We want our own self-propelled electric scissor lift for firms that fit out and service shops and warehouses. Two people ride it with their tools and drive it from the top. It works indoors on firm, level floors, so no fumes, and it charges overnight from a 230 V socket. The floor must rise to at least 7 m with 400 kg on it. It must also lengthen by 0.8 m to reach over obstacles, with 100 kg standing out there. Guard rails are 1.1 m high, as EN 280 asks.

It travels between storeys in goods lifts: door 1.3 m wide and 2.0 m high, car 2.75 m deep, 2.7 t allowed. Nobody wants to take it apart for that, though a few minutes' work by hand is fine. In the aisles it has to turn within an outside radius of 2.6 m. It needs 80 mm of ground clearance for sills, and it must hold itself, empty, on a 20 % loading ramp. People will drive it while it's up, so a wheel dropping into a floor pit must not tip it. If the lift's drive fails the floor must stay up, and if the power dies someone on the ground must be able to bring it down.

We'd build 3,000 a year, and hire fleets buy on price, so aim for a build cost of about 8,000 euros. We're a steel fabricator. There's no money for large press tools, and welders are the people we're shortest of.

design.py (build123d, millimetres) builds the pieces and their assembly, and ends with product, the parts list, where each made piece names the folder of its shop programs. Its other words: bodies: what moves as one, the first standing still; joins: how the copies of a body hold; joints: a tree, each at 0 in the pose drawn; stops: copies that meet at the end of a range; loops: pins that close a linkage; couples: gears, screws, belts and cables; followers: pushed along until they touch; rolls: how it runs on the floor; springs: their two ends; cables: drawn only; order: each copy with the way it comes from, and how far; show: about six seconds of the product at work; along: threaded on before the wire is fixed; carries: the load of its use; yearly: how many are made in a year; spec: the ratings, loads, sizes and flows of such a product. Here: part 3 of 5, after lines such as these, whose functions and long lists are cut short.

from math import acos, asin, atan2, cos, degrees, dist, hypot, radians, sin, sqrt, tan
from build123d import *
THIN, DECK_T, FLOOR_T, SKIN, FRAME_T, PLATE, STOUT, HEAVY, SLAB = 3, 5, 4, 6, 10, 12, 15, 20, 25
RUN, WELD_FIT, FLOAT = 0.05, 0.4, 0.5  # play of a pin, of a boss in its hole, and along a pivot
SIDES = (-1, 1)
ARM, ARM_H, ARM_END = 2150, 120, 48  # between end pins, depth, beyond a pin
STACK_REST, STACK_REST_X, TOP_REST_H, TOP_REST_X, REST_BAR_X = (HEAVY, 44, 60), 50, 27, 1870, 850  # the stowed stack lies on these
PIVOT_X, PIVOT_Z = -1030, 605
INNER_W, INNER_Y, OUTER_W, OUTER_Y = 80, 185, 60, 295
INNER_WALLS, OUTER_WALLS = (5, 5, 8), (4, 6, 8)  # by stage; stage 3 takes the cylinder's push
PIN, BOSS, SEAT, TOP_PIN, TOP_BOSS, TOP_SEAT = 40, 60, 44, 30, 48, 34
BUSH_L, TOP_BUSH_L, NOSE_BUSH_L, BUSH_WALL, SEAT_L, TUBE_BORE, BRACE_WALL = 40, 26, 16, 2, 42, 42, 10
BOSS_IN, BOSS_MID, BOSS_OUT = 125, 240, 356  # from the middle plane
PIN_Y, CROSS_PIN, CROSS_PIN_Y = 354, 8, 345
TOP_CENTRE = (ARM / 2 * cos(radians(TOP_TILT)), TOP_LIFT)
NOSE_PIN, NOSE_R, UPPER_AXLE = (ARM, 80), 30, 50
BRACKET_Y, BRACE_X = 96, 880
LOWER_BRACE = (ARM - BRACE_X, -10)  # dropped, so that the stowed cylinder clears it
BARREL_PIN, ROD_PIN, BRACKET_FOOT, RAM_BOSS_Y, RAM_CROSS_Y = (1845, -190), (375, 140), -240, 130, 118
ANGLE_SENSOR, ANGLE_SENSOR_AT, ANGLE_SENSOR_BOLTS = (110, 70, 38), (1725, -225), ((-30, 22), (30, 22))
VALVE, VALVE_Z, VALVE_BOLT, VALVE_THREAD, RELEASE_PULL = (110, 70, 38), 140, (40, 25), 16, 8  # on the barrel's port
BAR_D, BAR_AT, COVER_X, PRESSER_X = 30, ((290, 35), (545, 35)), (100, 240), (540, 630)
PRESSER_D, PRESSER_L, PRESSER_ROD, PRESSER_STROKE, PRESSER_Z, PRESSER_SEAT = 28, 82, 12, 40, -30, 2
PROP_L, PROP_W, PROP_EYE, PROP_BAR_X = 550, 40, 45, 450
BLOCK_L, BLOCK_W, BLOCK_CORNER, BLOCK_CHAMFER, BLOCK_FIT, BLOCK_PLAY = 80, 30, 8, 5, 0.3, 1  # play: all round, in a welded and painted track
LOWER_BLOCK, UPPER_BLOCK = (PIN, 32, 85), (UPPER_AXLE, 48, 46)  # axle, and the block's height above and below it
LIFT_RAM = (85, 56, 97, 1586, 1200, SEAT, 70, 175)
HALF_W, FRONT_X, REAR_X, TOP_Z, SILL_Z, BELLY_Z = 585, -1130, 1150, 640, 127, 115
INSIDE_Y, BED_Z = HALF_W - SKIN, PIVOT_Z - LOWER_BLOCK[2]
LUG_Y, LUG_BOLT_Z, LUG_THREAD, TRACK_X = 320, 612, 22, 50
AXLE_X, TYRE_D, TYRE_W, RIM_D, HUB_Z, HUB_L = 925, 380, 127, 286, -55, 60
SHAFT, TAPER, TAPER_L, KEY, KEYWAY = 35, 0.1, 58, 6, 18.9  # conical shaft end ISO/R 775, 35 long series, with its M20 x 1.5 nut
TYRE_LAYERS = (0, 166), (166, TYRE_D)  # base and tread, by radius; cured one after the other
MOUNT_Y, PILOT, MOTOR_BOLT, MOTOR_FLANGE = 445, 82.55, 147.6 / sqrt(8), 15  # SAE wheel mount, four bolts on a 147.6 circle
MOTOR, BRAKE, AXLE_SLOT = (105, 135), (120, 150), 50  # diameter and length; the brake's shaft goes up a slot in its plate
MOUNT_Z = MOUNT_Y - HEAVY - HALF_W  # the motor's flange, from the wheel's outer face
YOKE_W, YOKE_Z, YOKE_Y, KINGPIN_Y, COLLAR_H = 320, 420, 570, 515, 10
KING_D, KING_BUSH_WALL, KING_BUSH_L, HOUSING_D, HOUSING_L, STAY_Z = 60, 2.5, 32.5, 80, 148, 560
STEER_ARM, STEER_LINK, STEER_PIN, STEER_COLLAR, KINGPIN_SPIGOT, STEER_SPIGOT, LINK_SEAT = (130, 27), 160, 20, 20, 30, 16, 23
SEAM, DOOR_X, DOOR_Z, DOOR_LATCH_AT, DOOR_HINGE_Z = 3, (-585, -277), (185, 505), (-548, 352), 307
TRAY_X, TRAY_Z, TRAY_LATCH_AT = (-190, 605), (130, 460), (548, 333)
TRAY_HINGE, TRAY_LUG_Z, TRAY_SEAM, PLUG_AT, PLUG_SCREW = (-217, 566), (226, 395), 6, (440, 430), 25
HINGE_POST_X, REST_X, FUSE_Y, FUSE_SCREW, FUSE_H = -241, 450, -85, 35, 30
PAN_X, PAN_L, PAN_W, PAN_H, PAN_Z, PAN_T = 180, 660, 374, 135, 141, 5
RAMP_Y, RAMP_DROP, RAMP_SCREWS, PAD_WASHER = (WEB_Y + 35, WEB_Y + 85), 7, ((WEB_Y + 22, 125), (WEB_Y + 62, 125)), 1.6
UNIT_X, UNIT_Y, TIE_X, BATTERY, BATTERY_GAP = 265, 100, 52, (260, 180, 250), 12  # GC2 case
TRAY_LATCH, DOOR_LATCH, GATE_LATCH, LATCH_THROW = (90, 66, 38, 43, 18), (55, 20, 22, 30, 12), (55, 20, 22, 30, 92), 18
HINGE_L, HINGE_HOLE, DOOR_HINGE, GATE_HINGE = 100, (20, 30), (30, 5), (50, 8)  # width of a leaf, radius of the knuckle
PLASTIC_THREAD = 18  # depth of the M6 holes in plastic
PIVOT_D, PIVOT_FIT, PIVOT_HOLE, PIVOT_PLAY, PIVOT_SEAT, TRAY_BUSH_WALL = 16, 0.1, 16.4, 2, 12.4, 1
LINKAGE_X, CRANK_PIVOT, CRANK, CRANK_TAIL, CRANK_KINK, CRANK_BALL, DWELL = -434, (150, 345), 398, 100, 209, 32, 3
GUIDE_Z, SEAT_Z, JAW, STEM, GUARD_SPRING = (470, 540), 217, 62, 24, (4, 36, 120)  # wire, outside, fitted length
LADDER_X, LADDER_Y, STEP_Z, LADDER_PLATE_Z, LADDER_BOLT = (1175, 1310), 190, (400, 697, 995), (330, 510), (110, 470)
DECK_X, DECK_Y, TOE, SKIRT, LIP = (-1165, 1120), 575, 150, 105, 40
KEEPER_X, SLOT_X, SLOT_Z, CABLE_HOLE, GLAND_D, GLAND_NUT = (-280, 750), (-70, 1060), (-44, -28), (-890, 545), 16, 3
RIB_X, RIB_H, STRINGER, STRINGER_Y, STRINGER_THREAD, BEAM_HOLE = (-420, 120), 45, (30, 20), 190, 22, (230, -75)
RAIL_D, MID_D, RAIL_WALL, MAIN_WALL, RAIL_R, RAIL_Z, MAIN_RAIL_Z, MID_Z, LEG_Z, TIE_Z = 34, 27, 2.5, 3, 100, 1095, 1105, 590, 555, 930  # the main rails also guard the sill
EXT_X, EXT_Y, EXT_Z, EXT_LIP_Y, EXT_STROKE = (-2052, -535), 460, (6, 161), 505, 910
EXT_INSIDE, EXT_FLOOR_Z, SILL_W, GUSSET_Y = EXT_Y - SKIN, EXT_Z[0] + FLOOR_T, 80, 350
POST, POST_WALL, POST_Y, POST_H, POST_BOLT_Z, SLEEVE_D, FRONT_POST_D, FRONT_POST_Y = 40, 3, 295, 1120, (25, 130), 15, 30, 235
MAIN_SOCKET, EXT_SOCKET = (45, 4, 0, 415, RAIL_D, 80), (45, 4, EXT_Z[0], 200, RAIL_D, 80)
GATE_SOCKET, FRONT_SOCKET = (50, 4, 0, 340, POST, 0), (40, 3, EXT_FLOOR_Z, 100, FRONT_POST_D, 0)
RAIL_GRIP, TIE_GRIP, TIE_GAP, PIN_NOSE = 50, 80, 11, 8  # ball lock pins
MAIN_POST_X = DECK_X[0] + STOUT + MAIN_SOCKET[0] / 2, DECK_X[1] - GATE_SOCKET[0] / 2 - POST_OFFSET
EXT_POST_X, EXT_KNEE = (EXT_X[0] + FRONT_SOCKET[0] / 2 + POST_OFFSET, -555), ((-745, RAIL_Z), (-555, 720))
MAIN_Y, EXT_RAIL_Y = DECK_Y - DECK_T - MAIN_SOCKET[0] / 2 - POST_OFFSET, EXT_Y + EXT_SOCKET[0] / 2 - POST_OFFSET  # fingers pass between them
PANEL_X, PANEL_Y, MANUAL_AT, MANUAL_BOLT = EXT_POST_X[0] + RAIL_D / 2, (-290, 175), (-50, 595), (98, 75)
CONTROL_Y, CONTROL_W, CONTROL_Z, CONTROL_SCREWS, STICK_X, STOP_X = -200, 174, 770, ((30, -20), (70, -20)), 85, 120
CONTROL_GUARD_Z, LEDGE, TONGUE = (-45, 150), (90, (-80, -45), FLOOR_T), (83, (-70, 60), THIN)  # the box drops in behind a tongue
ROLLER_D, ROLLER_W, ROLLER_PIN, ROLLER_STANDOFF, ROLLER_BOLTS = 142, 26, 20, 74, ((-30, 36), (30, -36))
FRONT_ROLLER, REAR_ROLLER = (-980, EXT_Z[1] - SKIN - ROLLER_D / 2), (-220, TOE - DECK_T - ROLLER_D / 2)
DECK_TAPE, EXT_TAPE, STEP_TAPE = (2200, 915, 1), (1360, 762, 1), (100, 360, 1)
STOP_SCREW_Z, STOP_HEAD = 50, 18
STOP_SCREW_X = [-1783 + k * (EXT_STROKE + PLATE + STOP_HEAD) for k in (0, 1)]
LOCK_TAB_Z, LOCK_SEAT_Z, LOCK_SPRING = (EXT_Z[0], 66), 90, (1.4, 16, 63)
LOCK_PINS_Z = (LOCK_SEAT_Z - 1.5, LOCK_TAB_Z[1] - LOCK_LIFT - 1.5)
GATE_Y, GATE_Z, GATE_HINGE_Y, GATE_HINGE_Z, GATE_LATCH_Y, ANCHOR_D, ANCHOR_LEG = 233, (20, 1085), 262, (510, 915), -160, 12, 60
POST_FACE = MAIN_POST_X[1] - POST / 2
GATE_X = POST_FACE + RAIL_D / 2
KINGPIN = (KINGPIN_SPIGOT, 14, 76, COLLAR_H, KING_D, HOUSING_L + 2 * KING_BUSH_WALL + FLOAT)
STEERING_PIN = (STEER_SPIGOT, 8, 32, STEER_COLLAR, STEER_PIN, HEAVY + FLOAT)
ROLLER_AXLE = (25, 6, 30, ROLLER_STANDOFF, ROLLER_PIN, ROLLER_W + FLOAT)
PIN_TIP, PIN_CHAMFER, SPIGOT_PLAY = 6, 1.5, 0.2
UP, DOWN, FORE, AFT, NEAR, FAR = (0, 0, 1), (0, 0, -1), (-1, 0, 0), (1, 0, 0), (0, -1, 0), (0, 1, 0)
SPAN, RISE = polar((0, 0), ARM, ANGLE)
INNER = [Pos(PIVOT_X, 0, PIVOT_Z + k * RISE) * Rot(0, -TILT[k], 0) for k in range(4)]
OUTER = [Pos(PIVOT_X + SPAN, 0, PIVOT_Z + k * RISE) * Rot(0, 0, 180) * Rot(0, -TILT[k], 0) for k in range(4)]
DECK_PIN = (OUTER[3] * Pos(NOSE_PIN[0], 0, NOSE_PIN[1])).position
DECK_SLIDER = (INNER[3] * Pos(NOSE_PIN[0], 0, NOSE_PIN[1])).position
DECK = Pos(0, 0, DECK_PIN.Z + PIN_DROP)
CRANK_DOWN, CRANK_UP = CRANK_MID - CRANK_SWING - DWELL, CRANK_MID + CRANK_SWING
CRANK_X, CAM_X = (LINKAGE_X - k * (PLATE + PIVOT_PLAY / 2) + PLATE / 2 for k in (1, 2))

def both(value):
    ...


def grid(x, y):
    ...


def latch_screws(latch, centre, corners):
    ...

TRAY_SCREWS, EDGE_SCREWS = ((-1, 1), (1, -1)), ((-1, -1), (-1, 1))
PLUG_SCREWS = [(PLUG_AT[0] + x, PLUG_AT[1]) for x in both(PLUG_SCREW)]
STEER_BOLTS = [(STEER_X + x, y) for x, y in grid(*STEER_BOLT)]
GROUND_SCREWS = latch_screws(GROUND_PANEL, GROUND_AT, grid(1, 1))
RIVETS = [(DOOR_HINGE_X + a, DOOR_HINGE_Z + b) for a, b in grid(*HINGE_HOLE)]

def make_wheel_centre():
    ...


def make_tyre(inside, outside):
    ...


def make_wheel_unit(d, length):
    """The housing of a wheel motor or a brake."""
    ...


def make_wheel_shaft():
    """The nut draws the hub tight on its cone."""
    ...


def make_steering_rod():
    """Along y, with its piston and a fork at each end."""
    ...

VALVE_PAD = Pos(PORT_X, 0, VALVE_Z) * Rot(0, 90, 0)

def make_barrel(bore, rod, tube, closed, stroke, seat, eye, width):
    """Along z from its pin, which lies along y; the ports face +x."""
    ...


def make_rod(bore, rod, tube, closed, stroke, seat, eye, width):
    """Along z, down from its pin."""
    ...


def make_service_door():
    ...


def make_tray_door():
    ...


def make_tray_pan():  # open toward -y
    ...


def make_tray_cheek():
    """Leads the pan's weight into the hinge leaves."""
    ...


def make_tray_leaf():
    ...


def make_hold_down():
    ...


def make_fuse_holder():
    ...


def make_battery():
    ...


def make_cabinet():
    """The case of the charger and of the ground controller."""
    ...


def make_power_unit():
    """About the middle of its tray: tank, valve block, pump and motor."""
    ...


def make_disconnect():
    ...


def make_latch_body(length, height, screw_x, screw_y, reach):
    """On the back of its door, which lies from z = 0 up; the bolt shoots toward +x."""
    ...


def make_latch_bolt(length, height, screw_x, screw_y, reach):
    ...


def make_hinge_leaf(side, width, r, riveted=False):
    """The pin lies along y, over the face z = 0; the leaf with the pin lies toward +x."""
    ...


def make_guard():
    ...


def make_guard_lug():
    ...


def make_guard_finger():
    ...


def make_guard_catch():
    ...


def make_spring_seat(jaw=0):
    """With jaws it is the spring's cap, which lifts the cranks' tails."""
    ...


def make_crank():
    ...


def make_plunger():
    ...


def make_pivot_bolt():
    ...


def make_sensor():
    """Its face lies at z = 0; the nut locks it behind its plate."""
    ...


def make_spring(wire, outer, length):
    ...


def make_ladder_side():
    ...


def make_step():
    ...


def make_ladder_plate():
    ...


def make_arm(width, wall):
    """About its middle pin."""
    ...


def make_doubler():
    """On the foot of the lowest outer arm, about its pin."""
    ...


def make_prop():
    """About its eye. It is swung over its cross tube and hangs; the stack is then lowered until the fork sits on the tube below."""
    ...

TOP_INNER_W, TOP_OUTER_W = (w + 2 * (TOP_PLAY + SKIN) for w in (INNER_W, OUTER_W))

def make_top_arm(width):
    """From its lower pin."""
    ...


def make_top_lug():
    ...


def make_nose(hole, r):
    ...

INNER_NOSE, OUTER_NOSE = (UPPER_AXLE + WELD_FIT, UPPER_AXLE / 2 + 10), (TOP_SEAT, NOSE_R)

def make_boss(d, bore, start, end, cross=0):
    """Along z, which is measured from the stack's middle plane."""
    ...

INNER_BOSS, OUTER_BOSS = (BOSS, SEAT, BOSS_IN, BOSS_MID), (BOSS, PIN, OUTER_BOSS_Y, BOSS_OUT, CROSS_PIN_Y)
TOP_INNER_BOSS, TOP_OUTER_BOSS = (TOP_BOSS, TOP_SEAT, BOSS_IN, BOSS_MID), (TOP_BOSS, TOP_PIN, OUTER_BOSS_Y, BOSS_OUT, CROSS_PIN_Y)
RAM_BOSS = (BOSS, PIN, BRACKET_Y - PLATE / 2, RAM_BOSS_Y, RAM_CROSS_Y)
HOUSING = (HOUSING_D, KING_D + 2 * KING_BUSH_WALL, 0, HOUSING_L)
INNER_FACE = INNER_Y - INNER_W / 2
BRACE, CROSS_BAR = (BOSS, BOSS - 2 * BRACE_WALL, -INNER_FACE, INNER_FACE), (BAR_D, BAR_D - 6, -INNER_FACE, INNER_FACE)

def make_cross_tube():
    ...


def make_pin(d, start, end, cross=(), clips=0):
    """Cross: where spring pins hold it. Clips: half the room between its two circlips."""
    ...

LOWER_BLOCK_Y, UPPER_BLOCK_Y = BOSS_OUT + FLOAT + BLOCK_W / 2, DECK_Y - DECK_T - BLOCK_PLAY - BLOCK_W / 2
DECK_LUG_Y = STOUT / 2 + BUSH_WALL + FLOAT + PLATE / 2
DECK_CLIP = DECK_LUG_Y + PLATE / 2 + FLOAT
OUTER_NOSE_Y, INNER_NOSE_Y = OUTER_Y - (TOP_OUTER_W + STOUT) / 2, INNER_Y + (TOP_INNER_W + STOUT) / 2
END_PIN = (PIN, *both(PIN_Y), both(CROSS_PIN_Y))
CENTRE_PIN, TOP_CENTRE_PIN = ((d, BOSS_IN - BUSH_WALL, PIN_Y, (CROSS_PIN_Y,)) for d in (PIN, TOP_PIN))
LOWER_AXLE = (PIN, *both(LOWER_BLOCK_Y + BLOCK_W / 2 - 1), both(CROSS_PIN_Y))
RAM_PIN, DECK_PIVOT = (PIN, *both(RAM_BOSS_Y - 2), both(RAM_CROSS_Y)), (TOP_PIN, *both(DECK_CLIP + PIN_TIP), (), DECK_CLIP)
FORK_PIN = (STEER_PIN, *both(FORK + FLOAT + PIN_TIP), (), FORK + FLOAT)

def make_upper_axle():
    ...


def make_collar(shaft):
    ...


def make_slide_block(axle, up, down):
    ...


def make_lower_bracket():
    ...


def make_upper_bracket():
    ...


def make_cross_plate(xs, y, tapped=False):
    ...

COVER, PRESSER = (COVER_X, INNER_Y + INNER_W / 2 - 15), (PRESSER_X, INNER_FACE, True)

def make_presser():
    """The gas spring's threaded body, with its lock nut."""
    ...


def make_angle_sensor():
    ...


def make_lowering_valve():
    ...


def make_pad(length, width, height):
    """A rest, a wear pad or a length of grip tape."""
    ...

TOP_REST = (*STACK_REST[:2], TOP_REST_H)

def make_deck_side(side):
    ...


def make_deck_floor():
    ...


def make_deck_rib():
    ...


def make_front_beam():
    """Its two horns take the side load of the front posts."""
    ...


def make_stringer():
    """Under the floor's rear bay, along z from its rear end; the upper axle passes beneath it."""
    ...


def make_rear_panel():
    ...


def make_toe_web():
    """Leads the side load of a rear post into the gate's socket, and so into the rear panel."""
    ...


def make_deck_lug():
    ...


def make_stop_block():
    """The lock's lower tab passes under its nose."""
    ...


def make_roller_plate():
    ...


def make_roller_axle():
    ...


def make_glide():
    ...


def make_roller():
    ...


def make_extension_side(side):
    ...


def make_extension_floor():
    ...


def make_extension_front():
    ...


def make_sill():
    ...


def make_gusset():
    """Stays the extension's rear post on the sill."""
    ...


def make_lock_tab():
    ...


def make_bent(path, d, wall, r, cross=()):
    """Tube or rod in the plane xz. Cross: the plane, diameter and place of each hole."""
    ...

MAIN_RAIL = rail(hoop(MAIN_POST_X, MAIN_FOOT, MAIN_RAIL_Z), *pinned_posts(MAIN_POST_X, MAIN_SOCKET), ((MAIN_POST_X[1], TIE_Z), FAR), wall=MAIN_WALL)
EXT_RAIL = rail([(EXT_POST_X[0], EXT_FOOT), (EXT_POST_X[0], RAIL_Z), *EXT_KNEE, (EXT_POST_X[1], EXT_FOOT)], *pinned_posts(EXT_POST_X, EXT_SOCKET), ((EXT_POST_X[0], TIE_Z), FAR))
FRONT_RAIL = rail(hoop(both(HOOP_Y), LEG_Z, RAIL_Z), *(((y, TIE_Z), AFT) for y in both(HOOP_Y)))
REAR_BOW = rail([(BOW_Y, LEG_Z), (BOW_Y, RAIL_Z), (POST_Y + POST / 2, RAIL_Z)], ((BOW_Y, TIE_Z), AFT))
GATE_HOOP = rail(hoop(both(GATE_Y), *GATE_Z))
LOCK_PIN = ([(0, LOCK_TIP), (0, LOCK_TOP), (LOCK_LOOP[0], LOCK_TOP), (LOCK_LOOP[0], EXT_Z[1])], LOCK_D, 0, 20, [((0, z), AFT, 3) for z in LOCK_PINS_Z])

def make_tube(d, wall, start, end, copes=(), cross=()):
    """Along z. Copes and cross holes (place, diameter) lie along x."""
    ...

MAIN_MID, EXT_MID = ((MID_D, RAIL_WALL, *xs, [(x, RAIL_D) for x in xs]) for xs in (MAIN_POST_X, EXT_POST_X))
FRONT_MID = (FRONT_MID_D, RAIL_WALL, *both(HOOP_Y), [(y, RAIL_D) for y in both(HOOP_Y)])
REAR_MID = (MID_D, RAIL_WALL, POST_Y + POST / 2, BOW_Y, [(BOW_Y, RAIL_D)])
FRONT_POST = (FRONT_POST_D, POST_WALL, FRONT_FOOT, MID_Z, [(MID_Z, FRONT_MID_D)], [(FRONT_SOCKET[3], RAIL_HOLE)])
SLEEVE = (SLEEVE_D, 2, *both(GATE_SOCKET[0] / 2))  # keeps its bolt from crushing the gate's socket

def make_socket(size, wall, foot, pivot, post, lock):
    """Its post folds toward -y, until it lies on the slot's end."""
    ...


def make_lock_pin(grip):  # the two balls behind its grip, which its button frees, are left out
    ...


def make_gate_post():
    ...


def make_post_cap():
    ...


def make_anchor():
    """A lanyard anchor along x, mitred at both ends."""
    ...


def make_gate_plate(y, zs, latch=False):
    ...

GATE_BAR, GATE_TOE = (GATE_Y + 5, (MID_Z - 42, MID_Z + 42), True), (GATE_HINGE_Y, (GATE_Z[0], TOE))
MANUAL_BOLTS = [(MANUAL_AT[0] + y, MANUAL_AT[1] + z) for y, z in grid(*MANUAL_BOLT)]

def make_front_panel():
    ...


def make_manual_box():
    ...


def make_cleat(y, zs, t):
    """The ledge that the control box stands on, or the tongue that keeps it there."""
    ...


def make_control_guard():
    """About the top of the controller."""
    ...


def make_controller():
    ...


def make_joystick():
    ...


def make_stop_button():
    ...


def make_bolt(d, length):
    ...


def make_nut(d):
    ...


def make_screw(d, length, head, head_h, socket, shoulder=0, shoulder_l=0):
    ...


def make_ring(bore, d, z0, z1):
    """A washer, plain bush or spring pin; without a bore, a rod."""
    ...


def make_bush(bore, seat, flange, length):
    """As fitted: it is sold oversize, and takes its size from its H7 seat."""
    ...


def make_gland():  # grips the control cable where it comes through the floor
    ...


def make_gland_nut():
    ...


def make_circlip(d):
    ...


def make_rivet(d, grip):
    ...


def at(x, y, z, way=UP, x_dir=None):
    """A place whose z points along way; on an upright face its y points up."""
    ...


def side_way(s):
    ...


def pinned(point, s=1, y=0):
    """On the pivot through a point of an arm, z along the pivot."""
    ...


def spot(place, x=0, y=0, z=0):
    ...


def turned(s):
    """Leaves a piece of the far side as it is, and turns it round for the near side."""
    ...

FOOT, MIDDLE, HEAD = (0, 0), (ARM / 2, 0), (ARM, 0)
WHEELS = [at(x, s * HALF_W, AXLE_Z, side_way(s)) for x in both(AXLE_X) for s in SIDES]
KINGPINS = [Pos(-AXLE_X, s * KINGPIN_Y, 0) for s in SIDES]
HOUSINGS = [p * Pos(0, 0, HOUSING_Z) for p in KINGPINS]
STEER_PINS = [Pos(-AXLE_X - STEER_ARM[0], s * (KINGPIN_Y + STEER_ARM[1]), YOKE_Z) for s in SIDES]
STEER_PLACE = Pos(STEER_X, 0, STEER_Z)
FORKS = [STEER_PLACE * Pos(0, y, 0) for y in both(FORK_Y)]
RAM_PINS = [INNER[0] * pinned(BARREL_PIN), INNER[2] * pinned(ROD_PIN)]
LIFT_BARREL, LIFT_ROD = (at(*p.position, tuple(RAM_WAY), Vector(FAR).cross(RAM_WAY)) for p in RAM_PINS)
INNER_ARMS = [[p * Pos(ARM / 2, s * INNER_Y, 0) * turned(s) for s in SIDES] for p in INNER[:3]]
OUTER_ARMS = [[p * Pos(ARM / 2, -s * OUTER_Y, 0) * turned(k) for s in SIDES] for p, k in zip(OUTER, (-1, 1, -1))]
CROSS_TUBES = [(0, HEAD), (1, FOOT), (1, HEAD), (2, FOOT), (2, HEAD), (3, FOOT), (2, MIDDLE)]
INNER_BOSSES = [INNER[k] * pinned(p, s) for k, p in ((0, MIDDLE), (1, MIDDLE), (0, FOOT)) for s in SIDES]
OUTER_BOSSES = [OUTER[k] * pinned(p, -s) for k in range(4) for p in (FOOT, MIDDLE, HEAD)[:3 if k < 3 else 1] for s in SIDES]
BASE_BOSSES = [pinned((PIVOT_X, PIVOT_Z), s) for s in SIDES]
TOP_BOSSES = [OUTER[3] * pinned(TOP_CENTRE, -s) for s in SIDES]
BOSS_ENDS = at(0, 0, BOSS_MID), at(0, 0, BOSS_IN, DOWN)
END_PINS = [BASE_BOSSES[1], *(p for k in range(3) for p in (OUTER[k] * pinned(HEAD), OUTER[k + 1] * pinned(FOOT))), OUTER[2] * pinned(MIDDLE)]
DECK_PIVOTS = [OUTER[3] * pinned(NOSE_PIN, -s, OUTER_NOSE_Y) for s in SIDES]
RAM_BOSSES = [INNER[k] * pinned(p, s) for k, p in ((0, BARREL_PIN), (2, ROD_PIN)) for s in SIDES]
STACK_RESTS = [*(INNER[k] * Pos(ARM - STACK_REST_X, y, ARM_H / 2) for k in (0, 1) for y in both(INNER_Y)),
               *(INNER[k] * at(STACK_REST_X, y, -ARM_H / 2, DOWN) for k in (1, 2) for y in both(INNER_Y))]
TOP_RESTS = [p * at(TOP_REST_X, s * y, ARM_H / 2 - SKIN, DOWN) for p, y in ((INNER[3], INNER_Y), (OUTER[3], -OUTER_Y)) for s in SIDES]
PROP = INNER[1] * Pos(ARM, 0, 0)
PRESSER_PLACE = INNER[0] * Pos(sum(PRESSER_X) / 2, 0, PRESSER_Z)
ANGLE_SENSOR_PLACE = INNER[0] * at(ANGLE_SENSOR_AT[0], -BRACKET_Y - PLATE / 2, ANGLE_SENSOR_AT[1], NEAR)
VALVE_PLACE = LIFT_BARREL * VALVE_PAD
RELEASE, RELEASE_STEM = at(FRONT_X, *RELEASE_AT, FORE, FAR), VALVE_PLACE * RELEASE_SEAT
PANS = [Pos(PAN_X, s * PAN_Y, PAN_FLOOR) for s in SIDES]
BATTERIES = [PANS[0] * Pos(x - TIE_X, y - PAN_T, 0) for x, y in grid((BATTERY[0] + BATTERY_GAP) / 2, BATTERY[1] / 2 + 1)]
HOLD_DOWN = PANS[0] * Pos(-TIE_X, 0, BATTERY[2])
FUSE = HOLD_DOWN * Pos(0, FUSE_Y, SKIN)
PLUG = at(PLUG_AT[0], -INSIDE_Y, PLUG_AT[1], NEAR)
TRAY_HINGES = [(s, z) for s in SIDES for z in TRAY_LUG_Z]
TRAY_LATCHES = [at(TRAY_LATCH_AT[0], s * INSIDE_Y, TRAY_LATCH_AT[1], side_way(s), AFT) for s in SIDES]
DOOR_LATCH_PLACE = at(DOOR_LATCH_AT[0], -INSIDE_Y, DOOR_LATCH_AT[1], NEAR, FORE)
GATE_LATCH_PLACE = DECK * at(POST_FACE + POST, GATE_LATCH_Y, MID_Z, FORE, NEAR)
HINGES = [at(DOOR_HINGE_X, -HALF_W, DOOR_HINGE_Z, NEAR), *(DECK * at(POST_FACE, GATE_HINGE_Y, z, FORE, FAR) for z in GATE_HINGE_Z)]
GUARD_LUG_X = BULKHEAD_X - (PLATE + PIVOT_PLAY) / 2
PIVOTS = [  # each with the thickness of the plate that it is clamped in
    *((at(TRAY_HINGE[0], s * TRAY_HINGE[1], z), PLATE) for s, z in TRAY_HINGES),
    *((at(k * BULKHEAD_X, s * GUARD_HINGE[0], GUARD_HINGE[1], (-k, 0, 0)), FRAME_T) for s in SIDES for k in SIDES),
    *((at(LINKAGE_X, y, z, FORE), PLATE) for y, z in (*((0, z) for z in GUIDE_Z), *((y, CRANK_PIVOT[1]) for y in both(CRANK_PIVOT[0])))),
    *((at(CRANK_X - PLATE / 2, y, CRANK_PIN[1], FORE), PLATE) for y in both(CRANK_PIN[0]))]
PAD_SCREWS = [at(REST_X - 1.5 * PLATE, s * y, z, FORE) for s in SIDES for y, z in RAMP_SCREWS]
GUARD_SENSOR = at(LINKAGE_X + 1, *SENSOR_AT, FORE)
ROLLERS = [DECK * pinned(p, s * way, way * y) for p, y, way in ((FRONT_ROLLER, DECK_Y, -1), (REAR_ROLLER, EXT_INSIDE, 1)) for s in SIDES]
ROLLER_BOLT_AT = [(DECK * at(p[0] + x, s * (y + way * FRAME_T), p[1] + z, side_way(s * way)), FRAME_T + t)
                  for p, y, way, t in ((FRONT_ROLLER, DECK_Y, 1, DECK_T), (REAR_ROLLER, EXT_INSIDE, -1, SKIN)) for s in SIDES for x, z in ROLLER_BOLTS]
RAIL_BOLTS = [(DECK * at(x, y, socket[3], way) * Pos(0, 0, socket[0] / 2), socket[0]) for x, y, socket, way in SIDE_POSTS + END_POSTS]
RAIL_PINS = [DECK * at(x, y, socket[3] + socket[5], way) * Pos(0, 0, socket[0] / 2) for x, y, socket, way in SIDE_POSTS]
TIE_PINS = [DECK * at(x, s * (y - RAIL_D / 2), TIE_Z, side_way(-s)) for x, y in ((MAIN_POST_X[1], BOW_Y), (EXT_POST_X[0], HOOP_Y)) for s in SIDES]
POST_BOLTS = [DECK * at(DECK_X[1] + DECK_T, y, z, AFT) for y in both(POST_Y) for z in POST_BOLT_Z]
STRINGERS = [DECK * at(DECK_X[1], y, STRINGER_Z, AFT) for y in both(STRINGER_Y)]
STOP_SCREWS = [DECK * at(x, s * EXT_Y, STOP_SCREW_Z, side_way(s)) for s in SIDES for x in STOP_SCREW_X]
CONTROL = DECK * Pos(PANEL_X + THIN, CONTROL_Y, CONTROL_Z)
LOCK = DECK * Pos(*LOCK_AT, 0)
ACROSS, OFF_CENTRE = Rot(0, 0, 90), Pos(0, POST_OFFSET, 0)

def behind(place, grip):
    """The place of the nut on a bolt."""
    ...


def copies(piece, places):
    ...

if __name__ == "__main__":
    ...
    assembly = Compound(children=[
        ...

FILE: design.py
        STEER_PLACE * make_steering_rod(),  # Steering cylinder rod-1
        *copies(make_bush(KING_D, HOUSING[1], 75, KING_BUSH_L), [p * end for p in HOUSINGS for end in (at(0, 0, HOUSING_L), at(0, 0, 0, DOWN))]),  # Kingpin bush
        *copies(make_circlip(KING_D), [p * Pos(0, 0, YOKE_Z + COLLAR_H + KINGPIN[5]) for p in KINGPINS]),  # Circlip 60
        *copies(make_wheel_unit(*MOTOR), WHEELS[:2]),  # Wheel motor

        *copies(make_wheel_shaft(), WHEELS[:2]),  # Wheel motor shaft

        *copies(make_wheel_unit(*BRAKE), WHEELS[2:]),  # Brake
        *copies(make_wheel_shaft(), WHEELS[2:]),  # Brake shaft
        *copies(make_wheel_centre(), WHEELS),  # Wheel centre

        *copies(make_tyre(*TYRE_LAYERS[0]), WHEELS),  # Tyre base
        *copies(make_tyre(*TYRE_LAYERS[1]), WHEELS),  # Tread
        *copies(make_ring(21, 60, 0, 4), [p * Pos(0, 0, HUB_Z) for p in WHEELS]),  # Hub washer
        *copies(make_nut(20), [p * Pos(0, 0, HUB_Z + 4) for p in WHEELS]),  # Hub nut
        *copies(make_bolt(12, 30), [*(p * at(x, y, MOUNT_Z - MOTOR_FLANGE, DOWN) for p in WHEELS for x, y in grid(MOTOR_BOLT, MOTOR_BOLT)),
                                    *(at(FRONT_X - STOUT, y, LUG_BOLT_Z, FORE) for y in both(LUG_Y))]),  # Bolt M12
        *copies(make_bolt(12, 25), [*(at(REAR_X + PLATE, y, LADDER_BOLT[1], AFT) for y in both(LADDER_BOLT[0])), *(Pos(*p, BED_Z) for p in STEER_BOLTS)]),  # Short bolt M12

        Pos(0, SKIN / 2 - HALF_W, 0) * make_service_door(),  # Service door-1
        HINGES[0] * make_hinge_leaf(1, *DOOR_HINGE, riveted=True),  # Door hinge fixed leaf-1
        HINGES[0] * make_hinge_leaf(-1, *DOOR_HINGE, riveted=True),  # Door hinge moving leaf-1
        *copies(make_rivet(5, SKIN + THIN), [at(x, -HALF_W - THIN, z, NEAR) for x, z in RIVETS]),  # Rivet
        DOOR_LATCH_PLACE * make_latch_body(*DOOR_LATCH),  # Door latch body-1
        DOOR_LATCH_PLACE * make_latch_bolt(*DOOR_LATCH),  # Door latch bolt-1
        *copies(make_tray_door(), [Pos(0, y, 0) for y in both(HALF_W - SKIN / 2)]),  # Tray door
        *copies(make_tray_pan(), [p * Pos(0, 0, -PAN_T) * turned(-s) for p, s in zip(PANS, SIDES)]),  # Tray pan
        *copies(make_tray_cheek(), [Pos(PAN_X - (PAN_L + SKIN) / 2, 0, 0) * turned(s) for s in SIDES]),  # Tray cheek
        *copies(make_tray_leaf(), [at(TRAY_HINGE[0], s * TRAY_HINGE[1], z + TRAY_BUSH_WALL + PLATE / 2, (0, 0, -s)) for s, z in TRAY_HINGES]),  # Tray leaf
        *copies(make_bush(PIVOT_D, PIVOT_D + 2 * TRAY_BUSH_WALL, 24, PLATE), [at(TRAY_HINGE[0], s * TRAY_HINGE[1], z + TRAY_BUSH_WALL, DOWN) for s, z in TRAY_HINGES]),  # Tray bush
        *copies(make_latch_body(*TRAY_LATCH), TRAY_LATCHES),  # Tray latch body
        *copies(make_latch_bolt(*TRAY_LATCH), TRAY_LATCHES),  # Tray latch bolt
        *copies(make_battery(), BATTERIES),  # Battery
        HOLD_DOWN * make_hold_down(),  # Hold-down-1
        HOLD_DOWN * Pos(0, 0, 22) * make_ring(0, 10, 0, -290),  # Hold-down rod-1
        FUSE * make_fuse_holder(),  # Battery fuse-1
        PANS[0] * Pos(UNIT_X, 0, 0) * make_cabinet(),  # Charger-1
        PANS[1] * Pos(UNIT_X, 0, 0) * make_cabinet(),  # Ground controller-1
        PANS[1] * make_power_unit(),  # Power unit-1
        PLUG * make_disconnect(),  # Battery disconnect-1
        *copies(make_bolt(8, 16), [*(p * at(UNIT_X, y, -PAN_T, DOWN) for p in PANS for y in both(UNIT_Y)),
                                   *(PANS[1] * at(-UNIT_X, y, -PAN_T, DOWN) for y in both(UNIT_Y)), PANS[1] * at(TIE_X, 0, -PAN_T, DOWN)]),  # Unit bolt
        *copies(make_screw(6, 20, 10.5, 3.3, 4), [
            *(at(x, s * HALF_W, z, side_way(s)) for s in SIDES for x, z in latch_screws(TRAY_LATCH, TRAY_LATCH_AT, TRAY_SCREWS)),
            *(at(x, -HALF_W, z, NEAR) for x, z in latch_screws(DOOR_LATCH, DOOR_LATCH_AT, EDGE_SCREWS)),
            *(DECK * at(POST_FACE + POST - SKIN, y, z, FORE) for y, z in latch_screws(GATE_LATCH, (GATE_LATCH_Y, MID_Z), EDGE_SCREWS)),
            *(at(x, -HALF_W, z, NEAR) for x, z in PLUG_SCREWS),
            *(CONTROL * pinned(p, s, CONTROL_W / 2 + THIN) for s in SIDES for p in CONTROL_SCREWS),
            *(DECK * at(PANEL_X, y, z, FORE) for y, z in MANUAL_BOLTS),
            *(FUSE * at(0, y, -SKIN, DOWN) for y in both(FUSE_SCREW)),
            *(p * Pos(0, 0, PAD_WASHER) for p in PAD_SCREWS),
            *(at(x, HALF_W, z, FAR) for x, z in GROUND_SCREWS)]),  # Button screw

        *copies(make_guard(), [Pos(0, y, 0) for y in both(HALF_W - PLATE / 2)]),  # Pothole guard
        *copies(make_guard_lug(), [Pos(x, 0, 0) * turned(s) for s in SIDES for x in both(GUARD_LUG_X)]),  # Guard lug
        *copies(make_guard_finger(), [Pos(CAM_X, 0, 0) * turned(s) for s in SIDES]),  # Guard finger
        *copies(make_guard_catch(), [Pos(CAM_X, 0, 0) * turned(s) for s in SIDES]),  # Guard catch
        *copies(make_crank(), [Pos(CRANK_X, s * CRANK_PIVOT[0], CRANK_PIVOT[1]) * turned(s) * Rot(CRANK_DOWN, 0, 0) for s in SIDES]),  # Crank
        Pos(CRANK_X, 0, 0) * make_plunger(),  # Plunger-1
        Pos(CRANK_X, 0, SEAT_Z + GUARD_SPRING[2]) * make_spring_seat(JAW),  # Spring cap-1
        Pos(CRANK_X, 0, SEAT_Z) * make_spring(*GUARD_SPRING),  # Plunger spring-1
        *copies(make_pivot_bolt(), [p for p, grip in PIVOTS]),  # Pivot bolt
        GUARD_SENSOR * make_sensor(),  # Guard sensor-1

        Pos(REAR_X, 0, 0) * make_ladder_plate(),  # Ladder plate-1
        *copies(make_ladder_side(), [Pos(0, y, 0) for y in both(LADDER_Y)]),  # Ladder side
        *copies(make_step(), [Pos(sum(LADDER_X) / 2, 0, z) for z in STEP_Z]),  # Step
        *copies(make_pad(*STEP_TAPE), [Pos(sum(LADDER_X) / 2, 0, z) for z in STEP_Z]),  # Step grip tape

        *copies(make_arm(INNER_W, INNER_WALLS[0]), INNER_ARMS[0]),  # Inner arm 1
        *copies(make_arm(INNER_W, INNER_WALLS[1]), INNER_ARMS[1]),  # Inner arm 2
        *copies(make_arm(INNER_W, INNER_WALLS[2]), INNER_ARMS[2]),  # Inner arm 3
        *copies(make_arm(OUTER_W, OUTER_WALLS[0]), OUTER_ARMS[0]),  # Outer arm 1
        *copies(make_arm(OUTER_W, OUTER_WALLS[1]), OUTER_ARMS[1]),  # Outer arm 2
        *copies(make_arm(OUTER_W, OUTER_WALLS[2]), OUTER_ARMS[2]),  # Outer arm 3
        *copies(make_doubler(), [OUTER[0] * Pos(0, -y, 0) for y in both(OUTER_Y + (OUTER_W + SKIN) / 2)]),  # Doubler
        *copies(make_pad(*STACK_REST), STACK_RESTS),  # Stack rest
        *copies(make_pad(*TOP_REST), TOP_RESTS),  # Top rest
        *copies(make_top_arm(TOP_INNER_W), [INNER[3] * Pos(0, y, 0) for y in both(INNER_Y)]),  # Top inner arm
        *copies(make_top_arm(TOP_OUTER_W), [OUTER[3] * Pos(0, -y, 0) for y in both(OUTER_Y)]),  # Top outer arm
        *copies(make_top_lug(), [p * Pos(TOP_CENTRE[0], k * s * (y + d), 0) for p, k, y, w in ((INNER[3], 1, INNER_Y, TOP_INNER_W), (OUTER[3], -1, OUTER_Y, TOP_OUTER_W))
                                 for s in SIDES for d in both((w + SKIN) / 2)]),  # Top lug
        *copies(make_nose(*INNER_NOSE), [INNER[3] * Pos(0, y, 0) for y in both(INNER_NOSE_Y)]),  # Inner nose
        *copies(make_nose(*OUTER_NOSE), [OUTER[3] * Pos(0, -y, 0) for y in both(OUTER_NOSE_Y)]),  # Outer nose
        *copies(make_cross_tube(), [INNER[k] * pinned(p) for k, p in CROSS_TUBES]),  # Cross tube
        *copies(make_boss(*INNER_BOSS), INNER_BOSSES),  # Inner boss
        *copies(make_boss(*OUTER_BOSS), OUTER_BOSSES),  # Outer boss
        *copies(make_boss(*TOP_INNER_BOSS), TOP_BOSSES),  # Top inner boss
        *copies(make_boss(*TOP_OUTER_BOSS), TOP_BOSSES),  # Top outer boss
        *copies(make_boss(*BRACE), [INNER[0] * pinned(LOWER_BRACE), INNER[2] * pinned((BRACE_X, 0))]),  # Brace
        *copies(make_boss(*RAM_BOSS), RAM_BOSSES),  # Cylinder boss
        *copies(make_boss(*CROSS_BAR), [*(INNER[0] * pinned(p) for p in BAR_AT), PROP * pinned((-PROP_BAR_X, -(PROP_W + BAR_D) / 2))]),  # Cross bar
        PROP * make_prop(),  # Safety prop-1
        *copies(make_collar(BOSS), [PROP * pinned(FOOT, s, HEAVY / 2 + FLOAT) for s in SIDES]),  # Prop collar
        *copies(make_lower_bracket(), [INNER[0] * Pos(0, y, 0) for y in both(BRACKET_Y)]),  # Lower bracket
        *copies(make_upper_bracket(), [INNER[2] * Pos(0, y, 0) for y in both(BRACKET_Y)]),  # Upper bracket
        INNER[0] * Pos(0, 0, ARM_H / 2) * make_cross_plate(*COVER),  # Cover plate-1
        INNER[0] * Pos(0, 0, PRESSER_Z + PRESSER_SEAT) * make_cross_plate(*PRESSER),  # Presser plate-1
        PRESSER_PLACE * make_presser(),  # Presser body-1
        PRESSER_PLACE * make_ring(0, PRESSER_ROD, -PRESSER_STROKE, 20),  # Presser rod-1
        *copies(make_bush(PIN, SEAT, 53, BUSH_L), [
            *(INNER[k] * pinned(p, s, BOSS_MID) for k, p in CROSS_TUBES for s in SIDES),
            *(p * end for p in INNER_BOSSES for end in BOSS_ENDS), *(p * Pos(0, 0, LIFT_RAM[7] / 2) for p in RAM_BOSSES)]),  # Bush
        *copies(make_bush(TOP_PIN, TOP_SEAT, 42, TOP_BUSH_L), [p * end for p in TOP_BOSSES for end in BOSS_ENDS]),  # Top bush
        *copies(make_bush(TOP_PIN, TOP_SEAT, 42, NOSE_BUSH_L), [p * at(0, 0, -STOUT / 2, DOWN) for p in DECK_PIVOTS]),  # Nose bush
        *copies(make_pin(*END_PIN), END_PINS),  # End pin
        *copies(make_pin(*CENTRE_PIN), [OUTER[k] * pinned(MIDDLE, -s) for k in range(2) for s in SIDES]),  # Centre pin
        *copies(make_pin(*TOP_CENTRE_PIN), TOP_BOSSES),  # Top centre pin
        OUTER[0] * pinned(FOOT) * make_pin(*LOWER_AXLE),  # Lower axle-1

        INNER[3] * pinned(NOSE_PIN) * make_upper_axle(),  # Upper axle-1
        *copies(make_collar(UPPER_AXLE), [INNER[3] * pinned(NOSE_PIN, s, UPPER_BLOCK_Y - BLOCK_W / 2 - FLOAT - SKIN) for s in SIDES]),  # Axle collar
        *copies(make_pin(*RAM_PIN), RAM_PINS),  # Cylinder pin
        *copies(make_pin(*DECK_PIVOT), DECK_PIVOTS),  # Deck pin
        *copies(make_ring(5, CROSS_PIN, *both(BOSS / 2)), [*(p * at(0, 0, CROSS_PIN_Y, AFT) for p in (*OUTER_BOSSES, *BASE_BOSSES)),
                                                           *(p * at(0, 0, RAM_CROSS_Y, AFT) for p in RAM_BOSSES)]),  # Spring pin
        *copies(make_ring(5, CROSS_PIN, *both(25)), [p * at(0, 0, CROSS_PIN_Y, AFT) for p in TOP_BOSSES]),  # Short spring pin
        *copies(make_slide_block(*LOWER_BLOCK), [at(PIVOT_X + SPAN, s * LOWER_BLOCK_Y, PIVOT_Z, side_way(s)) for s in SIDES]),  # Lower slide block
        *copies(make_slide_block(*UPPER_BLOCK), [at(DECK_SLIDER.X, s * UPPER_BLOCK_Y, DECK_SLIDER.Z, side_way(s)) for s in SIDES]),  # Upper slide block
        LIFT_BARREL * make_barrel(*LIFT_RAM),  # Lift cylinder barrel-1
        LIFT_ROD * make_rod(*LIFT_RAM),  # Lift cylinder rod-1
        VALVE_PLACE * make_lowering_valve(),  # Lowering valve-1
        RELEASE_STEM * make_ring(0, 8, -25, 6),  # Release stem-1
        ANGLE_SENSOR_PLACE * make_angle_sensor(),  # Angle sensor-1
        *copies(make_bolt(8, 50), [VALVE_PLACE * Pos(x, y, VALVE[2]) for x, y in grid(*VALVE_BOLT)]),  # Valve bolt
        *copies(make_bolt(8, 50), [ANGLE_SENSOR_PLACE * Pos(x, y, ANGLE_SENSOR[2]) for x, y in ANGLE_SENSOR_BOLTS]),  # Sensor bolt
        *copies(make_pad(22, 70, 2), [*(OUTER[k] * at(x, OUTER_Y + OUTER_W / 2, -8, FAR) for k, x in ((1, 310), (2, 1850))),
                                      *(INNER[k] * at(x, INNER_FACE, 12, NEAR) for k, x in ((1, 300), (2, 1880)))]),  # Wear pad
        *copies(make_circlip(TOP_PIN), [p * at(0, 0, s * DECK_CLIP, (0, 0, s)) for p in DECK_PIVOTS for s in SIDES]),  # Circlip 30
        *copies(make_circlip(STEER_PIN), [*(p * Pos(0, 0, STEER_COLLAR + STEERING_PIN[5]) for p in STEER_PINS), *(p * Pos(0, 0, ROLLER_STANDOFF + ROLLER_AXLE[5]) for p in ROLLERS),
                                          *(p * at(0, 0, s * FORK_PIN[4], (0, 0, s)) for p in FORKS for s in SIDES)]),  # Circlip 20

        DECK * make_deck_floor(),  # Deck floor-1
        DECK * Pos(0, DECK_T / 2 - DECK_Y, 0) * make_deck_side(-1),  # Left deck side-1
        DECK * Pos(0, DECK_Y - DECK_T / 2, 0) * make_deck_side(1),  # Right deck side-1
        DECK * Pos(DECK_X[0], 0, 0) * make_front_beam(),  # Front beam-1
        *copies(make_stringer(), STRINGERS),  # Stringer
        *copies(make_bolt(8, 20), [p * Pos(0, 0, DECK_T) for p in STRINGERS]),  # Stringer bolt
        DECK * Pos(DECK_X[0] + STOUT + DECK_TAPE[0] / 2, 0, 0) * make_pad(*DECK_TAPE),  # Deck grip tape-1
        DECK * Pos(*CABLE_HOLE, 0) * make_gland(),  # Cable gland-1
        DECK * Pos(*CABLE_HOLE, -FLOOR_T - GLAND_NUT) * make_gland_nut(),  # Gland nut-1
        *copies(make_deck_rib(), [DECK * Pos(x, 0, 0) for x in RIB_X]),  # Deck rib
        DECK * Pos(DECK_X[1], 0, 0) * make_rear_panel(),  # Rear panel-1
        *copies(make_deck_lug(), [DECK * Pos(DECK_PIN.X, s * (OUTER_NOSE_Y + y), 0) for s in SIDES for y in both(DECK_LUG_Y)]),  # Deck lug
        *copies(make_stop_block(), [DECK * Pos(STOP_SCREW_X[1] - (STOP_HEAD + PLATE) / 2, 0, 0) * turned(s) for s in SIDES]),  # Stop block
        *copies(make_socket(*MAIN_SOCKET), [DECK * Pos(x, s * MAIN_Y, 0) * turned(s) * OFF_CENTRE for s in SIDES for x in MAIN_POST_X]),  # Main socket
        *copies(make_socket(*GATE_SOCKET), [DECK * Pos(MAIN_POST_X[1], y, 0) * Rot(0, 0, -90) * OFF_CENTRE for y in both(POST_Y)]),  # Gate socket
        *copies(make_toe_web(), [DECK * Pos(MAIN_POST_X[1], 0, 0) * turned(s) for s in SIDES]),  # Toe web
        *copies(make_bent(*MAIN_RAIL), [DECK * Pos(0, y, 0) for y in both(MAIN_Y)]),  # Main rail
        *copies(make_tube(*MAIN_MID), [DECK * at(0, y, MID_Z, AFT, UP) for y in both(MAIN_Y)]),  # Main mid rail
        *copies(make_anchor(), [DECK * Pos(x + k * (RAIL_D + ANCHOR_LEG) / 2, y, MID_Z + (MID_D + ANCHOR_LEG) / 2) * Rot(0, 45 * k, 0)
                                for y in both(MAIN_Y) for x, k in zip(MAIN_POST_X, (1, -1))]),  # Lanyard anchor
        *copies(make_gate_post(), [DECK * Pos(MAIN_POST_X[1], y, 0) for y in both(POST_Y)]),  # Gate post
        *copies(make_post_cap(), [DECK * Pos(MAIN_POST_X[1], y, POST_H) for y in both(POST_Y)]),  # Post cap
        *copies(make_tube(*SLEEVE), [p * Pos(0, 0, -DECK_T - GATE_SOCKET[0] / 2) for p in POST_BOLTS]),  # Post sleeve
        *copies(make_bent(*REAR_BOW), [DECK * Pos(MAIN_POST_X[1], 0, 0) * turned(s) * ACROSS for s in SIDES]),  # Rear bow
        *copies(make_tube(*REAR_MID), [DECK * at(MAIN_POST_X[1], 0, MID_Z, side_way(s), UP) for s in SIDES]),  # Rear mid rail
        DECK * Pos(GATE_X, 0, 0) * ACROSS * make_bent(*GATE_HOOP),  # Gate hoop-1
        DECK * Pos(GATE_X + RAIL_D / 2, 0, 0) * make_gate_plate(*GATE_BAR),  # Gate bar-1
        DECK * Pos(GATE_X + RAIL_D / 2, 0, 0) * make_gate_plate(*GATE_TOE),  # Gate toe board-1
        *copies(make_hinge_leaf(1, *GATE_HINGE), HINGES[1:]),  # Gate hinge fixed leaf
        *copies(make_hinge_leaf(-1, *GATE_HINGE), HINGES[1:]),  # Gate hinge moving leaf
        GATE_LATCH_PLACE * make_latch_body(*GATE_LATCH),  # Gate latch body-1
        GATE_LATCH_PLACE * make_latch_bolt(*GATE_LATCH),  # Gate latch bolt-1
        *copies(make_roller_plate(), [DECK * Pos(p[0], s * y, p[1]) for p, y in ((FRONT_ROLLER, DECK_Y + FRAME_T / 2), (REAR_ROLLER, EXT_INSIDE - FRAME_T / 2)) for s in SIDES]),  # Roller plate
        *copies(make_roller_axle(), ROLLERS),  # Roller axle
        *copies(make_glide(), [p * Pos(0, 0, ROLLER_STANDOFF + ROLLER_AXLE[5] + PIN_TIP) for p in ROLLERS]),  # Glide
        *copies(make_roller(), [p * Pos(0, 0, ROLLER_STANDOFF + FLOAT / 2) for p in ROLLERS]),  # Roller
        *copies(make_bolt(10, 30), [p for p, grip in ROLLER_BOLT_AT]),  # Roller bolt
        *copies(make_nut(10), [*(behind(p, grip) for p, grip in ROLLER_BOLT_AT), PANS[0] * at(-TIE_X, 0, -PAN_T, DOWN), HOLD_DOWN * Pos(0, 0, SKIN),
                               *(behind(p, DECK_T + GATE_SOCKET[0]) for p in POST_BOLTS)]),  # Nut M10

        DECK * Pos(0, 0, EXT_Z[0]) * make_extension_floor(),  # Extension floor-1
        DECK * Pos(0, SKIN / 2 - EXT_Y, 0) * make_extension_side(-1),  # Left extension side-1
        DECK * Pos(0, EXT_Y - SKIN / 2, 0) * make_extension_side(1),  # Right extension side-1
        DECK * Pos(EXT_X[0], 0, 0) * make_extension_front(),  # Extension front-1
        DECK * Pos(0, 0, EXT_FLOOR_Z) * make_sill(),  # Sill-1
        *copies(make_gusset(), [DECK * Pos(EXT_POST_X[1], 0, EXT_FLOOR_Z) * turned(s) for s in SIDES]),  # Gusset
        DECK * Pos(EXT_X[0] + 50 + EXT_TAPE[0] / 2, 0, EXT_FLOOR_Z) * make_pad(*EXT_TAPE),  # Extension grip tape-1
        *copies(make_socket(*EXT_SOCKET), [DECK * Pos(x, s * EXT_RAIL_Y, 0) * turned(s) * OFF_CENTRE for s in SIDES for x in EXT_POST_X]),  # Extension socket
        *copies(make_socket(*FRONT_SOCKET), [DECK * Pos(EXT_POST_X[0], y, 0) * ACROSS * OFF_CENTRE for y in both(FRONT_POST_Y)]),  # Front socket
        *copies(make_bent(*EXT_RAIL), [DECK * Pos(0, y, 0) for y in both(EXT_RAIL_Y)]),  # Extension rail
        *copies(make_tube(*EXT_MID), [DECK * at(0, y, MID_Z, AFT, UP) for y in both(EXT_RAIL_Y)]),  # Extension mid rail
        DECK * Pos(EXT_POST_X[0], 0, 0) * ACROSS * make_bent(*FRONT_RAIL),  # Front rail-1
        DECK * at(EXT_POST_X[0], 0, MID_Z, FAR, UP) * make_tube(*FRONT_MID),  # Front mid rail-1
        *copies(make_tube(*FRONT_POST), [DECK * Pos(EXT_POST_X[0], y, 0) * ACROSS for y in both(FRONT_POST_Y)]),  # Front post
        DECK * Pos(PANEL_X, 0, 0) * make_front_panel(),  # Front panel-1
        DECK * Pos(PANEL_X + THIN, *MANUAL_AT) * make_manual_box(),  # Manual box-1
        CONTROL * make_cleat(*LEDGE),  # Control ledge-1
        CONTROL * Pos(LEDGE[2], 0, 0) * make_cleat(*TONGUE),  # Control tongue-1
        CONTROL * make_control_guard(),  # Control guard-1
        CONTROL * make_controller(),  # Platform controller-1
        CONTROL * Pos(STICK_X, 0, 0) * make_joystick(),  # Joystick-1
        CONTROL * Pos(STOP_X, -55, 0) * make_stop_button(),  # Emergency stop-1
        *copies(make_lock_tab(), [LOCK * Pos(0, 0, z) for z in LOCK_TAB_Z]),  # Lock tab
        LOCK * make_bent(*LOCK_PIN),  # Lock pin-1
        LOCK * Pos(0, 0, LOCK_SEAT_Z) * make_ring(10.5, 20, 0, 2),  # Lock washer-1
        LOCK * Pos(0, 0, LOCK_SEAT_Z + 2) * make_spring(*LOCK_SPRING),  # Lock spring-1
        *copies(make_ring(1.8, 3, *both(10)), [LOCK * at(0, 0, z, AFT) for z in LOCK_PINS_Z]),  # Lock cross pin
        *copies(make_screw(12, 25, STOP_HEAD, 12, 10), STOP_SCREWS),  # Stop screw

        *copies(make_nut(12), [*(behind(p, grip) for p, grip in PIVOTS), *(behind(p, SKIN) for p in STOP_SCREWS)]),  # Nut M12
        *copies(make_bolt(10, 70), POST_BOLTS),  # Post bolt
        *copies(make_bolt(8, 65), [p for p, grip in RAIL_BOLTS]),  # Rail bolt
        *copies(make_nut(8), [behind(p, grip) for p, grip in RAIL_BOLTS]),  # Nut M8
        *copies(make_lock_pin(RAIL_GRIP), RAIL_PINS),  # Rail pin
        *copies(make_lock_pin(TIE_GRIP), TIE_PINS),  # Tie pin
    ])


# What the pieces are
BLUE, GREY, BLACK, ZINC = "#0878c8 paint", "#9a9c9d paint", "black plastic", "zinc steel"
MILD, STRONG, PIN_STEEL, HARD = "mild steel S235", "structural steel S355", "alloy steel 42CrMo4", "wear steel 450 HB"


def made(material, finish, names):
    return {n: {"folder": n.lower().replace(" ", "_").replace("-", "_"), "material": material, "finish": finish} for n in names.split(", ")}


def unit(name, material, finish, grams, **more):
    return {"bought": name, "material": material, "finish": finish, "grams": grams, **more}


def thread(male, d, pitch, *ends):
    return [{"male": male, "d": d, "pitch": pitch, "from": list(a), "to": list(b)} for a, b in ends]


def tapped(d, pitch, depth, *points):
    return thread(False, d, pitch, *(((x, y, 0), (x, y, depth)) for x, y in points))


def latch(name, kind, size, grams):
    return {f"{name} body": unit(kind, "PA6-GF30", BLACK, 120, threads=tapped(6, 1, -PLASTIC_THREAD, *grid(*size[2:4]))), f"{name} bolt": unit(kind, "steel", "black paint", grams)}


LIFT_NAME = "hydraulic cylinder 85/56 x 1200, eyes 175 wide bored 44 H7, flange port for a holding valve, 210 bar"
VALVE_NAME = "flange-mounted holding and lowering valve, 210 bar: check valve, orifice, normally closed 24 V solenoid with sprung pull release, pressure transducer"
RELEASE_NAME = "pull cable 4 m in its conduit, with M12 x 1 panel sleeve and red knob"
PRESSER_NAME = "nitrogen gas spring with threaded body M28 x 1.5 and lock nut, stroke 40, 2000 N"
STEER_NAME = "through-rod steering cylinder, bore 63, rod 50, stroke 270, saddle mount, forks for 20 mm pins, 180 bar"
MOTOR_NAME = "hydraulic wheel motor 280 cm3, SAE wheel mount, 1:10 tapered shaft 35, 210 bar"
BRAKE_NAME = "spring-applied multi-disc wheel brake 1000 N m, SAE wheel mount, 1:10 tapered shaft 35, released by oil"
CONTROL_NAME = "platform controller 24 V with sprung joystick, its enable and steering switches, and emergency stop"
GROUND_NAME = "flush ground control panel 24 V, IP65, with key switch, up and down switch and emergency stop"
SENSOR_NAME = "inductive sensor 24 V, M12 x 1, range 4 mm, with lock nut and cable"
HINGE_NAME, SPRING_HINGE_NAME = "steel butt hinge 100 x 60 x 3", "self-closing weld-on spring hinge 100 x 100 x 3, 5 N m when shut, 8 N m when open"
LINED = "mild steel strip with sintered bronze and PTFE lining"
SHAFT_THREAD = thread(True, 20, 1.5, ((0, 0, HUB_Z - HUB_L + TAPER_L), (0, 0, HUB_Z + 31)))
FEET = tapped(8, 1.25, 18, *((0, y) for y in both(UNIT_Y)))
PIECES = {
    **made(MILD, BLUE, "Left side plate, Right side plate, Track, Service door, Tray door, Tray pan, Stop tab, Hold-down, Deck rib, Stringer, Toe web, "
           "Post cap, Post sleeve, Gate bar, Gate toe board, Extension front, Front panel, Control guard, Lock tab, Spring seat, Spring cap, Belly plate, Tray rest, "
           "Tray cheek, Rest bar, Sensor bracket, Release bracket, Control ledge, Control tongue"),
    **made(STRONG, BLUE, "Bed plate, Front plate, Rear plate, Front bulkhead, Rear bulkhead, Web, Axle plate, Pivot lug, Base boss, Centre lug, Kingpin housing, Kingpin stay, "
           "Crank plate, Hinge post, Tray lug, Tray leaf, Yoke, Kingpin, Steering pin, Steering link, Pothole guard, Guard lug, "
           "Deck floor, Left deck side, Right deck side, Front beam, Rear panel, Deck lug, Stop block, Roller plate, Roller axle, Main socket, Main rail, Main mid rail, Lanyard anchor, Gate post, "
           "Rear bow, Rear mid rail, Gate hoop, Left extension side, Right extension side, Sill, Gusset, Extension socket, Extension rail, Extension mid rail, "
           "Front rail, Front mid rail, Front post, Lock pin, Gate socket, Front socket"),
    **made(MILD, GREY, "Ladder plate, Step, Cross bar, Cover plate, Presser plate, Stack rest, Top rest, Prop collar"),
    **made(STRONG, GREY, "Ladder side, Inner arm 1, Inner arm 2, Inner arm 3, Outer arm 1, Outer arm 2, Outer arm 3, Top inner arm, Top outer arm, Top lug, Inner nose, "
           "Outer nose, Cross tube, Inner boss, Outer boss, Top inner boss, Top outer boss, Brace, Lower bracket, Upper bracket, Upper axle, Axle collar, "
           "Cylinder boss, Doubler, Safety prop"),
    **made(STRONG, "#56585c paint", "Extension floor"),
    **made(HARD, BLUE, "Guard finger, Guard catch, Plunger, Crank"),  # the plate is sold through-hardened
    **made(PIN_STEEL, "blackened steel", "End pin, Centre pin, Top centre pin, Lower axle, Cylinder pin, Deck pin, Fork pin"),
    **made("bolt steel 23MnB4", ZINC, "Pivot bolt"),
    **made("rubber NR", "#8e8a84 rubber", "Tyre base, Tread"),
    **made("acetal (POM)", BLACK, "Lower slide block, Upper slide block, Tray pad"),
    **made("ductile iron", "#b4b5b4 paint", "Wheel centre"),
    **made("spring steel", "blackened steel", "Plunger spring"),
    **made("stainless steel 304", "stainless steel 304", "Lock spring"),
    "Lift cylinder barrel": unit(LIFT_NAME, "steel", "black paint", 31000, threads=thread(False, 8, 1.25, *(
        [spot(VALVE_PAD, x, y, z) for z in (0, -VALVE_THREAD)] for x, y in grid(*VALVE_BOLT)))),
    "Lift cylinder rod": unit(LIFT_NAME, "steel, hard chromed", "chrome", 33000),
